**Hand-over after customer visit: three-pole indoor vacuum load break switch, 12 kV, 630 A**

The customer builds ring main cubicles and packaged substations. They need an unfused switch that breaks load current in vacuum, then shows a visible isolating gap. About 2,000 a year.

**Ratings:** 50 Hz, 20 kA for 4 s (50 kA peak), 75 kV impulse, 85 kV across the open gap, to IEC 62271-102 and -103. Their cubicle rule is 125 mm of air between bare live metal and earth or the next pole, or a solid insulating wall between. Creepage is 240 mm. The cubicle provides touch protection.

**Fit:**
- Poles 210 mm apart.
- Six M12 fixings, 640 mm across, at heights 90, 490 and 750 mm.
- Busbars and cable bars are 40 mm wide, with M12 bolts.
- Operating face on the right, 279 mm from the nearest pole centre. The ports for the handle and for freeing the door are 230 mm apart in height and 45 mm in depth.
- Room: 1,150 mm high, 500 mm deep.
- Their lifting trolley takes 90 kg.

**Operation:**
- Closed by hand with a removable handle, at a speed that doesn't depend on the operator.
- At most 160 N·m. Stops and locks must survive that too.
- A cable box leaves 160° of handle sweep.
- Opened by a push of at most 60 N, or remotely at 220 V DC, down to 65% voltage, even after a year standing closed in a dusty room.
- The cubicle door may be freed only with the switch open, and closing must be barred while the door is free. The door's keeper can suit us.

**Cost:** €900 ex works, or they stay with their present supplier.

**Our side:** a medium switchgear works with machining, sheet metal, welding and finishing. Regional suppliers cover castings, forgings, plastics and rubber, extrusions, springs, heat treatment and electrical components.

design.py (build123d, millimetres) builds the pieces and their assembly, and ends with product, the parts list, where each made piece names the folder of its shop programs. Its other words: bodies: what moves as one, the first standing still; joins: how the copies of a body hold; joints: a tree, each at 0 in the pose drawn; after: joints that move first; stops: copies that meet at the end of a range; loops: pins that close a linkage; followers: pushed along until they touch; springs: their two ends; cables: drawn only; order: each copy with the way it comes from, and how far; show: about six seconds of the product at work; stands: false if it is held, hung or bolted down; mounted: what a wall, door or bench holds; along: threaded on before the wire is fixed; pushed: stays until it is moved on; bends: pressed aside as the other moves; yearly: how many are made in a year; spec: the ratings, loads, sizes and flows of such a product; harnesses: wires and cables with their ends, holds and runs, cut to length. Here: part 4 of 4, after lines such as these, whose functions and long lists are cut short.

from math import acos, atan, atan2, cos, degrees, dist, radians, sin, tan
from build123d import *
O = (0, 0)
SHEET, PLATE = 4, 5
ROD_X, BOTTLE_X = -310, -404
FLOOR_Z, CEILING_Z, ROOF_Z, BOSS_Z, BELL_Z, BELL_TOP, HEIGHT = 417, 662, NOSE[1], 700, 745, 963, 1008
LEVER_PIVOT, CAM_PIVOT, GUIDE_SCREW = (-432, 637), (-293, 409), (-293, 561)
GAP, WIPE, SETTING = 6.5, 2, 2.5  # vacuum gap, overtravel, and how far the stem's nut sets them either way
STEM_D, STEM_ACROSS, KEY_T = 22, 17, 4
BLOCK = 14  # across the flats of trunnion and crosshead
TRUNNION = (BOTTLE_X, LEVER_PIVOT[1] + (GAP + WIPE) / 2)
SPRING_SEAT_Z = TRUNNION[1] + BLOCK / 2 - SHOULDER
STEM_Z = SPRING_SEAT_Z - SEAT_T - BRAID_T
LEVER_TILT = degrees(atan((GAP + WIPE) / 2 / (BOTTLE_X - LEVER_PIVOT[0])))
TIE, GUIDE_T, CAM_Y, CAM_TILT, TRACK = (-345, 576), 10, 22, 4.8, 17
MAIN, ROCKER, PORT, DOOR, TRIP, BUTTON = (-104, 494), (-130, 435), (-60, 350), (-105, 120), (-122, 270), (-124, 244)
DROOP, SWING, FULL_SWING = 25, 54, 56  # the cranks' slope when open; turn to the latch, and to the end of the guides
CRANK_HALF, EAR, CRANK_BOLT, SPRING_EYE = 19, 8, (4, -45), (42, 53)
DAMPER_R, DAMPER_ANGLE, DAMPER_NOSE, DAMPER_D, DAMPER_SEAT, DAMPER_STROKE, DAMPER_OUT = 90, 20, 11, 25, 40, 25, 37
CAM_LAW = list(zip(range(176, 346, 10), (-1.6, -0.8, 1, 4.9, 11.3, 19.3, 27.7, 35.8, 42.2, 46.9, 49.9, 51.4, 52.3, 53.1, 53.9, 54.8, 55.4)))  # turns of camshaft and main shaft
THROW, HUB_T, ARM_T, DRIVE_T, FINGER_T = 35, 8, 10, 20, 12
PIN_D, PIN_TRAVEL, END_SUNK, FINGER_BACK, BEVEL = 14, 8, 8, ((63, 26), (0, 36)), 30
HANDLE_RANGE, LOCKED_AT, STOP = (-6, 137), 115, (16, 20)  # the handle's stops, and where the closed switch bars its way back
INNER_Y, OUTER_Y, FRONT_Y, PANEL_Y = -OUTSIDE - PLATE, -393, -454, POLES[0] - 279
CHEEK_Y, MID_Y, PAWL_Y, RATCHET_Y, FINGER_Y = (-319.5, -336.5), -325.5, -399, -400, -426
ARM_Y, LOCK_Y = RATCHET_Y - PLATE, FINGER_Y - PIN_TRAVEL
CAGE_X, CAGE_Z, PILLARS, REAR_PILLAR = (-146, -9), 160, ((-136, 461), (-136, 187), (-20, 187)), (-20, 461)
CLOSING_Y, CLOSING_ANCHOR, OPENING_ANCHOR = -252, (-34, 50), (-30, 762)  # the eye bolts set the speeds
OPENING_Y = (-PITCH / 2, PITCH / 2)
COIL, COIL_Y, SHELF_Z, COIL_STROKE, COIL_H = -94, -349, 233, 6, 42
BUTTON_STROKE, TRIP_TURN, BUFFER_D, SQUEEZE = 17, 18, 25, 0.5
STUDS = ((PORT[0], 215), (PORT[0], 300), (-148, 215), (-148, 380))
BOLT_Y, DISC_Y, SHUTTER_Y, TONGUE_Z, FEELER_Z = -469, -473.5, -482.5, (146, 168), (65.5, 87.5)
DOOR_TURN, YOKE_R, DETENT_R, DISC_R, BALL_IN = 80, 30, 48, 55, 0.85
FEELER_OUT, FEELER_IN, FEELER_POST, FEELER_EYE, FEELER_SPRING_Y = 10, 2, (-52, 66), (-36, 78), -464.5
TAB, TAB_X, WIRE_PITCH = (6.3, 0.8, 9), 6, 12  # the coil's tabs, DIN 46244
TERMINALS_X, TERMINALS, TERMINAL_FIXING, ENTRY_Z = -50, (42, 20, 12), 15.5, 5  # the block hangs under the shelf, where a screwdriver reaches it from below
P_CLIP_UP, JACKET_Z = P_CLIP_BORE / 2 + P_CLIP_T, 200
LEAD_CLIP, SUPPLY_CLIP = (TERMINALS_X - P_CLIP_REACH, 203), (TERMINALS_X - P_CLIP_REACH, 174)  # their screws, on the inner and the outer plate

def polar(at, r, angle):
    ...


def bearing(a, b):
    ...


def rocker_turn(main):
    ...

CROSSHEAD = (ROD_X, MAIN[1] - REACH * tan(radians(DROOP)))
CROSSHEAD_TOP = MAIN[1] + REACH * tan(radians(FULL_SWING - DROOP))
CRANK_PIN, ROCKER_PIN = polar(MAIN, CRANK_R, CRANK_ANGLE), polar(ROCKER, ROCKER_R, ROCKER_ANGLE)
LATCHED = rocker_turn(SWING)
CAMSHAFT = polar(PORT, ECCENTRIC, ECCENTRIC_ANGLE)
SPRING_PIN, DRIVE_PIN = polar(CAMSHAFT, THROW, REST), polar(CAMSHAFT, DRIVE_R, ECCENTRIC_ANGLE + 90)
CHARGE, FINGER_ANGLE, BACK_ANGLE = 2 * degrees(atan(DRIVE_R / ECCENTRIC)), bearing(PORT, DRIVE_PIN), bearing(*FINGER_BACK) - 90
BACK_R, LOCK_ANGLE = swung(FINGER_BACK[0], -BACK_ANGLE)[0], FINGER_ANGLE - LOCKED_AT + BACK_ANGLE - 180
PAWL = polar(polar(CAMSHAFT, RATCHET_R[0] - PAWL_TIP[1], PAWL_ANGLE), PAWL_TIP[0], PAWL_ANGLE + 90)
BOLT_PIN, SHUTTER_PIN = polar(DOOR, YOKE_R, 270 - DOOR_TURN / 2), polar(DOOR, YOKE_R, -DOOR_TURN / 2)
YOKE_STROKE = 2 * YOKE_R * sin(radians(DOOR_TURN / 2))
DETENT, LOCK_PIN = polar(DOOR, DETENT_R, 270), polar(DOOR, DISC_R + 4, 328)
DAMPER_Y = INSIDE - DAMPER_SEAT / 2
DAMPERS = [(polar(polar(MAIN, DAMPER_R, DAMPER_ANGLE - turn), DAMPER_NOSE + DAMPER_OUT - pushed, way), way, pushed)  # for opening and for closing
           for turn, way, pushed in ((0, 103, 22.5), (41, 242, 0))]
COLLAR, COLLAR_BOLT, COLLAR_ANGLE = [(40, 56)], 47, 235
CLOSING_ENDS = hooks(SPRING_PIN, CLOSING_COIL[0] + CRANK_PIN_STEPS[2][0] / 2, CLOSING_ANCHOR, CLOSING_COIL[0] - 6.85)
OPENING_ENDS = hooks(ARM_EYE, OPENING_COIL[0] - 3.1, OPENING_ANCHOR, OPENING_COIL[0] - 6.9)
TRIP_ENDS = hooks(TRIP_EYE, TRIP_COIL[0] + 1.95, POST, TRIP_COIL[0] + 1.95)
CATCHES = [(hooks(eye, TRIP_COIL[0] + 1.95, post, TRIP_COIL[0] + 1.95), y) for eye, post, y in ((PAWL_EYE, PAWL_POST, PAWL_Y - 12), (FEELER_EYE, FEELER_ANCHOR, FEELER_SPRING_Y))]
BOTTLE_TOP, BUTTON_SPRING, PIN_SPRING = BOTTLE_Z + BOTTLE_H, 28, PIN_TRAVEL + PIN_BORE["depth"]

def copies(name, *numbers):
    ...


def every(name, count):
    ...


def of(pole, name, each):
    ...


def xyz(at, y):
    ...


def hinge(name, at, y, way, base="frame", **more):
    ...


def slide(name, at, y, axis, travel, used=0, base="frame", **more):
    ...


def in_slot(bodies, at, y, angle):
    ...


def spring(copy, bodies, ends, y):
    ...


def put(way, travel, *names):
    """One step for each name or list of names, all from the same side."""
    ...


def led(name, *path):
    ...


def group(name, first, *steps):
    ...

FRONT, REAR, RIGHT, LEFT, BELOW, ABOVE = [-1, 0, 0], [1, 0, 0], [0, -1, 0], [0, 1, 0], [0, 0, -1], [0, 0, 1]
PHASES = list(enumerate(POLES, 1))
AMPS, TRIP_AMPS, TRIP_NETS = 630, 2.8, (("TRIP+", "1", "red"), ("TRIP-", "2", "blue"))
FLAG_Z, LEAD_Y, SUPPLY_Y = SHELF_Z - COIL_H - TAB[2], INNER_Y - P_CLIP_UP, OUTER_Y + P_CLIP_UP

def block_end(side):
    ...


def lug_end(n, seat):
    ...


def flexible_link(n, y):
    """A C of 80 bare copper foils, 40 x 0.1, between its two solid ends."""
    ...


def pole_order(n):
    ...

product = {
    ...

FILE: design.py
    "joints": [  # closing needs no button: the cam turns main, and the rocker's tail turns the trip shaft aside
        hinge("handle", PORT, FRONT_Y, 1, range=list(HANDLE_RANGE), holds_by="hand"),
        hinge("camshaft", CAMSHAFT, MID_Y, 1, holds_by=["Pawl-1", "Ratchet wheel-1"]),
        slide("drive pin", DRIVE_PIN, ARM_Y - DRIVE_T, LEFT, PIN_TRAVEL, base="camshaft"),
        hinge("pawl", PAWL, PAWL_Y - HUB_T / 2, -1, range=[0, 7]),
        hinge("rocker", ROCKER, MID_Y, 1, range=[0, rocker_turn(FULL_SWING)]),
        hinge("link", ROCKER_PIN, MID_Y, 1, "rocker"),
        hinge("main", MAIN, 0, 1, range=[0, FULL_SWING], after={"button": BUTTON_STROKE}, holds_by=["Rocker-1", "Trip shaft-1"]),
        *[joint for n, y in PHASES for joint in (
            slide(f"rod {n}", CROSSHEAD, y, ABOVE, CROSSHEAD_TOP - CROSSHEAD[1]),
            hinge(f"cam {n}", CAM_PIVOT, y, -1, range=[0, CAM_TILT]),
            hinge(f"lever {n}", LEVER_PIVOT, y, 1, range=[0, 2 * LEVER_TILT]),
            slide(f"trunnion {n}", TRUNNION, y, BELOW, GAP + WIPE),  # its guide is the shank of the stem's screw
            slide(f"stem {n}", (BOTTLE_X, BOTTLE_TOP), y, BELOW, GAP))],
        hinge("trip", TRIP, COIL_Y, -1, range=[0, TRIP_TURN]),
        slide("button", BUTTON, FRONT_Y, LEFT, BUTTON_STROKE),
        slide("plunger", (COIL, SHELF_Z), COIL_Y, ABOVE, COIL_STROKE),
        hinge("door", DOOR, 0, -1, range=[0, DOOR_TURN], holds_by=["Detent ball-1", "Door disc-1"]),  # the flag bars it unless the switch is open
        slide("bolt", DOOR, BOLT_Y, REAR, YOKE_STROKE),
        slide("shutter", STUDS[0], SHUTTER_Y, ABOVE, YOKE_STROKE),
        slide("feeler", FEELER_POST, BOLT_Y - SHEET / 2, FRONT, FEELER_OUT + FEELER_IN, FEELER_IN, after={"door": DOOR_TURN}),
        slide("ball", DETENT, DISC_Y, LEFT, 2, BALL_IN),
        *[slide(f"damper {n}", at, DAMPER_Y, xyz(polar(O, 1, way), 0), DAMPER_STROKE, pushed) for n, (at, way, pushed) in enumerate(DAMPERS, 1)],
    ],
    "stops": [
        *[{"joint": "handle", "at": at, "between": ["Charging finger-1", f"Handle stop-{n}"]} for n, at in enumerate(HANDLE_RANGE, 1)],
        {"joint": "drive pin", "at": 0, "between": ["Drive pin-1", "Drive arm-1"]},
        {"joint": "drive pin", "at": PIN_TRAVEL, "between": ["Drive pin-1", "Ratchet wheel-1"]},
        {"joint": "feeler", "at": FEELER_OUT, "between": ["Door feeler-1", "Panel-1"]},
        {"joint": "feeler", "at": -FEELER_IN, "between": ["Door feeler-1", "Feeler post-1"]},
        {"joint": "rocker", "at": 0, "between": ["Rocker-1", "Buffer-1"]},
        {"joint": "main", "at": FULL_SWING, "between": ["Track roller-2", "Guide plate-1"]},
        {"joint": "trip", "at": TRIP_TURN, "between": ["Coil lever-1", "Coil shelf-1"]},
        {"joint": "button", "at": 0, "between": ["Push rod-1", "Front plate-1"]},
        {"joint": "button", "at": BUTTON_STROKE, "between": ["Push rod-1", "Outer plate-1"]},
        *[{"joint": "door", "at": at, "between": ["Shutter-1", "Panel spacer-1"]} for at in (0, DOOR_TURN)],
    ],
    "loops": [
        {"between": ["link", "main"], "at": xyz(CRANK_PIN, MID_Y), "axis": LEFT},
        *[in_slot(["main", f"rod {n}"], CROSSHEAD, y, DROOP) for n, y in PHASES],
        in_slot(["bolt", "door"], BOLT_PIN, BOLT_Y - 2, 90),
        in_slot(["shutter", "door"], SHUTTER_PIN, SHUTTER_Y - 2, 0),
    ],
    "followers": [
        {"joint": "camshaft", "between": ["Drive pin-1", "Charging finger-1"], "pushed": True},
        {"joint": "pawl", "between": ["Pawl-1", "Ratchet wheel-1"], "toward": -1},
        {"joint": "main", "between": ["Roller-1", "Closing cam-1"], "pushed": True},  # it then rests on the latch, at SWING, until the opening springs are let go
        *[follower for n, _ in PHASES for follower in (
            {"joint": f"cam {n}", "between": [f"Cam plate-{2 * n}", f"Track roller-{4 * n - 1}"], "pushed": True},
            {"joint": f"lever {n}", "between": [f"Knee roller-{2 * n}", f"Cam plate-{2 * n}"], "toward": -1},
            {"joint": f"trunnion {n}", "between": [f"Trunnion-{n}", f"Bell crank-{n}"], "toward": -1},
            {"joint": f"stem {n}", "between": [f"Stem nut-{n}", f"Trunnion-{n}"], "toward": 1})],  # the contact spring drives it and keeps its nut on the trunnion
        {"joint": "trip", "between": ["Lever roller-1", "Push rod-1"], "toward": -1},
        {"joint": "plunger", "between": ["Coil plunger-1", "Coil lever-1"], "pushed": True},  # the coil drives it, and it pushes the lever
        {"joint": "ball", "between": ["Detent ball-1", "Door disc-1"], "toward": -1},
        *[{"joint": f"damper {n}", "between": [f"Damper rod-{n}", "Damper arm-1"], "toward": -1} for n in (1, 2)],
    ],
    "springs": [
        spring("Closing spring-1", ("camshaft", "frame"), (SPRING_PIN, CLOSING_ENDS[1]), CLOSING_Y),
        *[spring(f"Opening spring-{n}", ("main", "frame"), OPENING_ENDS, y) for n, y in enumerate(OPENING_Y, 1)],
        spring("Trip spring-1", ("trip", "frame"), TRIP_ENDS, COIL_Y - HUB_T),
        *[spring(f"Contact spring-{n}", (f"stem {n}", f"trunnion {n}"), ((BOTTLE_X, SPRING_SEAT_Z), (BOTTLE_X, TRUNNION[1] - BLOCK / 2)), y) for n, y in PHASES],
        *[spring(f"Lifting spring-{n}", ("frame", f"stem {n}"), ((BOTTLE_X, BOTTLE_TOP), (BOTTLE_X, STEM_Z - KEY_T)), y) for n, y in PHASES],
        *[spring(f"Catch spring-{n}", (body, "frame"), *CATCHES[n - 1]) for n, body in enumerate(("pawl", "feeler"), 1)],
        {"copy": "Pin spring-1", "from": ["camshaft", xyz(DRIVE_PIN, ARM_Y)], "to": ["drive pin", xyz(DRIVE_PIN, ARM_Y - PIN_SPRING)]},
        {"copy": "Button spring-1", "from": ["frame", xyz(BUTTON, OUTER_Y - PLATE)], "to": ["button", xyz(BUTTON, OUTER_Y - PLATE - BUTTON_SPRING)]},
    ],
    "harnesses": [
        {"name": "Trip coil leads", "after": "Block screw-1",  # fully insulated flag receptacles keep the leads inside the cage
         "ends": {"coil": {"on": "Trip coil-1", "by": "flag 6.3", "at": [COIL + TAB_X + TAB[0] / 2, COIL_Y, FLAG_Z], "out": REAR, "row": RIGHT, "pitch": WIRE_PITCH}, "block": block_end(1)},
         "holds": {"clip": {"by": "Cable clip-1", "at": [TERMINALS_X, LEAD_Y, LEAD_CLIP[1]], "along": ABOVE, "after": "Clip screw-1"}},
         "runs": [{"via": ["coil", 62, "clip"], "cover": "sleeve"}, ["clip", 38, "block"]],
         "wires": [[net, f"block.{pin}", f"coil.{pin}", f"1.5 mm2 flex 600 V {colour}", TRIP_AMPS] for net, pin, colour in TRIP_NETS]},
        {"name": "Trip supply",  # the cubicle's cable, as far as the edge of the cage: 220 V DC, fused at 4 A and pulsed there
         "ends": {"block": block_end(-1), "jacket": {"by": "strip", "at": [TERMINALS_X, SUPPLY_Y, JACKET_Z], "along": BELOW},
                  "cubicle": {"by": "open", "at": [TERMINALS_X, SUPPLY_Y, CAGE_Z], "out": ABOVE}},
         "holds": {"clip": {"by": "Cable clip-2", "at": [TERMINALS_X, SUPPLY_Y, SUPPLY_CLIP[1]], "along": BELOW}},
         "runs": [["block", 43, "jacket", JACKET_Z - SUPPLY_CLIP[1], "clip", SUPPLY_CLIP[1] - CAGE_Z, "cubicle"]],
         "wires": [[net, f"jacket.{pin}", f"block.{pin}", f"1.5 mm2 flex {colour}", TRIP_AMPS] for net, pin, colour in TRIP_NETS],
         "cables": [{"kind": "2x1.5 control cable", "d": 6.9, "from": "cubicle", "to": "jacket", "cores": [[net, pin, pin, colour, TRIP_AMPS] for net, pin, colour in TRIP_NETS]}]},
        {"name": "Shaft earth", "after": "Braid nut-1",  # the shaft runs in plastic bushes; a sleeved braid bridges them, in a loop along its axis
         "ends": {"shaft": lug_end(1, "Damper arm-1"), "frame": lug_end(2, "Left plate-1")},
         "runs": [["shaft", 280, "frame"]],
         "wires": [["PE", "shaft.1", "frame.1", "50 mm2 flex green-yellow"]]},
        *[flexible_link(n, y) for n, y in PHASES],
    ],
    "bends": [[c, f"Isolator rod-{n}"] for n, _ in PHASES for c in of(n, "Contact band", 2)] + [["Buffer-1", c] for c in every("Rocker", 2)],
    "order": [
        {"put": ["Right plate-1"]},
        *put(LEFT, 30, ["Top beam-1", "Pole beam-1", "Tie bar-1", "Lower beam-1", "Foot rail-1"], "Left plate-1"),
        *put(RIGHT, 30, every("Damper seat", 2)),
        *put(RIGHT, 20, copies("Shaft bush", 1, 3)), *put(LEFT, 20, "Shaft bush-2"),
        *put(LEFT, 40, "Earth bolt-1"), *put(RIGHT, 40, "Earth nut-1", "Earth nut-2"),
        *[step for n, (_, way, _) in enumerate(DAMPERS, 1) for step in (
            *put(xyz(polar(O, -1, way), 0), 110, [f"Damper-{n}", f"Damper rod-{n}"]), led(f"Damper nut-{n}", xyz(polar(O, 68, way), 0), [0, -35, 0], [130, 0, 0]))],
        group("shaft", "Main shaft-1", *put(RIGHT, 520, "Crank lug-3", "Crank lug-2", "Crank lug-1"), *put(xyz(polar(O, 1, bearing(O, SPRING_EYE)), 0), 30, every("Spring arm", 2)),
              *put(xyz(polar(O, 1, DAMPER_ANGLE), 0), 30, "Damper arm-1")),
        *put(xyz(polar(O, -1, DAMPER_ANGLE), 0), 200, "@shaft"), *put(RIGHT, 70, "Drive stub-1"), *put(LEFT, 70, "Idle stub-1"),
        *put(xyz(polar(O, 1, DROOP + 90), 0), 50, every("Stub pin", 2)),
        *put(RIGHT, 25, every("Braid lug", 2), every("Braid washer", 2), every("Braid bolt", 2)), *put(LEFT, 20, "Braid nut-1"),
        *put(FRONT, 60, every("Insulating crank", 3)), *put(ABOVE, 30, every("Ear bolt", 3)), *[led(c, [0, 63.5, 0], [-120, 0, 0]) for c in every("Crank bolt", 3)], *put(RIGHT, 20, every("Crank nut", 3)),
        group("inner", "Inner plate-1", *put(RIGHT, 20, "Coil shelf-1", "Small bush-1", ["Trip bearing cup-1", "Trip bearing needles-1"], ["Cam bearing outer ring-1", "Cam bearing inner ring-1"]),
              *put(BELOW, 40, ["Trip coil-1", "Coil plunger-1"]), *put(ABOVE, 40, "Coil nut-1"), *put(BELOW, 20, "Terminal block-1", "Block screw-1"),
              *put(RIGHT, 20, "Cable clip-1", "Clip washer-1", "Clip screw-1")),
        *put(RIGHT, 40, "@inner", every("Cage pillar", 4)), *put(LEFT, 30, every("Cage screw", 4)), *put(RIGHT, 90, "Buffer-1"),
        group("crank", "Camshaft-1", *put(LEFT, 20, "Spring crank-1", "Crank pin-1")),
        *put(LEFT, 130, "@crank"), *put(RIGHT, 30, "Shaft crank-1", "Cheek spacer-1"),
        *put(RIGHT, 110, "Rocker spacer-1", "Rocker-1", "Closing cam-1", "Cheek spacer-2", "Roller-1", "Drive link-1", "Rocker-2", "Rocker shaft-1", "Cam sleeve-1"),
        *put(RIGHT, 30, "Shaft crank-2", "End washer-1", "End bolt-1", every("Joint pin", 3)), *put(ABOVE, 15, every("Joint clip", 3)),
        *put(LEFT, 760, "Trip shaft-1"),
        *put(RIGHT, 100, "Coil lever-1", "Anchor pin-1"), *put(ABOVE, 25, "Lever pin-1"),
        group("pawl", "Pawl-1", *put(RIGHT, 20, "Anchor pin-2")),
        group("outer", "Outer plate-1", *put(LEFT, 20, ["Small bush-2", "Bush-1", "Spring post-1"]),
              *put(RIGHT, 30, "Bush-2", "Post nut-1", "Front pillar-4", "Pawl post-1", "@pawl", "Pawl screw-1"), *put(LEFT, 20, "Pillar nut-1", "Pawl nut-1"),
              *put(LEFT, 20, "Cable clip-2", "Clip washer-2", "Clip screw-2")),

        *put(RIGHT, 150, "@outer"), *put(RIGHT, 30, every("Front pillar", 3), "Pillar bolt-1"), *put(FRONT, 20, every("Trip clip", 2), "Trip spring-1"),
        group("arm", "Drive arm-1", *put(LEFT, 30, "Drive pin-1", "Pin spring-1")),
        group("button lever", "Button lever-1", *put(BELOW, 20, "Lever washer-1", "Lever roller-1", "Lever screw-1")),
        *put(RIGHT, 30, "Ratchet wheel-1", "@arm", "End washer-2", "End bolt-2", "Catch spring-1", "@button lever"), *put(FRONT, 25, "Lever pin-2"),
        *put(RIGHT, 60, "Button spring-1", "Push rod-1", "Button-1", "Lock arm-1"), *put(xyz(polar(O, -1, LOCK_ANGLE + LATCHED + 90), 0), 35, "Lock arm pin-1"),
        group("finger", "Handle shaft-1", *put(LEFT, 20, "Charging finger-1")),
        group("front", "Front plate-1", *put(LEFT, 20, "Handle boss-1", every("Handle stop", 2), "Large bush-1"),
              *put(RIGHT, 30, "Large bush-2", "Feeler post-1", "Anchor pin-4", ["Detent-1", "Detent ball-1"], "Detent nut-1"),
              *put(LEFT, 60, "@finger"), *put(RIGHT, 30, "Circlip-1")),
        *put(RIGHT, 90, "@front"), *put(RIGHT, 30, copies("Pillar bolt", 2, 3, 4, 5), "Flag-1"),
        *put(FRONT, 70, every("Collar", 2)), led("Door shaft-1", [0, 260, 0], [-200, 0, 0]), *put(xyz(polar(O, 1, COLLAR_ANGLE), 0), 20, every("Collar nut", 2), every("Collar bolt", 2)),
        group("feeler", "Door feeler-1", *put(LEFT, 20, "Yoke pin-3", "Anchor pin-3")),
        group("panel", "Panel-1", *put(LEFT, 50, every("Weld stud", 4)), *put(RIGHT, 20, "Port ring-1"), *put(REAR, 25, "Padlock lug-1"), *put(FRONT, 15, "Lug screw-1"), *put(REAR, 15, "Lug nut-1"),
              *put(LEFT, 50, "Shutter-1", every("Panel spacer", 4), "Door disc-1", "Yoke pin-2"), *put(REAR, 60, "Door bolt-1"), *put(LEFT, 20, "Yoke pin-1"),
              led("@feeler", [8, 0, 0], [0, 50, 0])),
        *put(RIGHT, 60, "@panel"), *[led(c, [0, 25, 0], [out, 0, 0]) for c, out in zip(every("Panel nut", 4), (70, 70, -40, -40))],
        *put(BELOW, 25, "Feeler clip-1"), *put(REAR, 70, "Catch spring-2"),
        *[step for n, inward, outward in ((1, ABOVE, BELOW), (2, BELOW, ABOVE), (3, BELOW, ABOVE)) for step in (
            group(f"anchor {n}", f"Eye bolt-{n}", *put(outward, 30, f"Anchor nut-{2 * n - 1}")),
            *put(inward, 90, f"@anchor {n}"), *put(outward, 20, f"Anchor nut-{2 * n}"))],
        *put(LEFT, 40, "Closing spring-1"), *put(REAR, 40, every("Opening spring", 2)),
        *[step for n, _ in PHASES for step in pole_order(n)],
        *put(FRONT, 330, every("Partition", 2)), *put(FRONT, 20, every("Partition screw", 4)),
    ],
    "show": [
        {"move": {"handle": CHARGE}, "seconds": 1.2},
        *[{"move": {"camshaft": turn - 2, "main": main + 0.1, "trip": 13 * (main > 40)}, "seconds": 0.1, "steady": True}  # the closing spring takes over
          for turn, main in CAM_LAW[2:]],
        {"move": {"camshaft": 360, "trip": 0}, "seconds": 0.2},
        {"move": {"main": SWING}, "seconds": 0.2},
        {"move": {"handle": LOCKED_AT}, "seconds": 0.4},
        {"move": {"button": BUTTON_STROKE}, "seconds": 0.4},
        {"move": {"main": 0}, "seconds": 0.6},
        {"move": {"button": 0}, "seconds": 0.2},
        {"move": {"handle": 70, "drive pin": PIN_TRAVEL}, "seconds": 0.3, "steady": True},  # the finger's bevel presses the pin in
        {"move": {"handle": HANDLE_RANGE[0]}, "seconds": 0.5, "steady": True},
        {"move": {"drive pin": 0}, "seconds": 0.1},
        {"move": {"door": DOOR_TURN}, "seconds": 0.7},
        {"move": {"feeler": FEELER_OUT}, "seconds": 0.2},
    ],
    "stands": False,
    "mounted": ["Right plate-1", "Left plate-1"],
    "spec": {
        "volts": 12000, "amps": AMPS, "hz": 50, "ka": 20, "bil_kv": 75, "watts_lost": 180, "cooling": "AN", "ip": "IP00",
        "mates": [[c, "bar end 40"] for c in every("Outgoing bar", 3)] + [["Earth bolt-1", "stud M12"]],
        "size": [None, 847, HEIGHT],
        "loads": [{"joint": "handle", "newton_metres": 160}],
    },
}
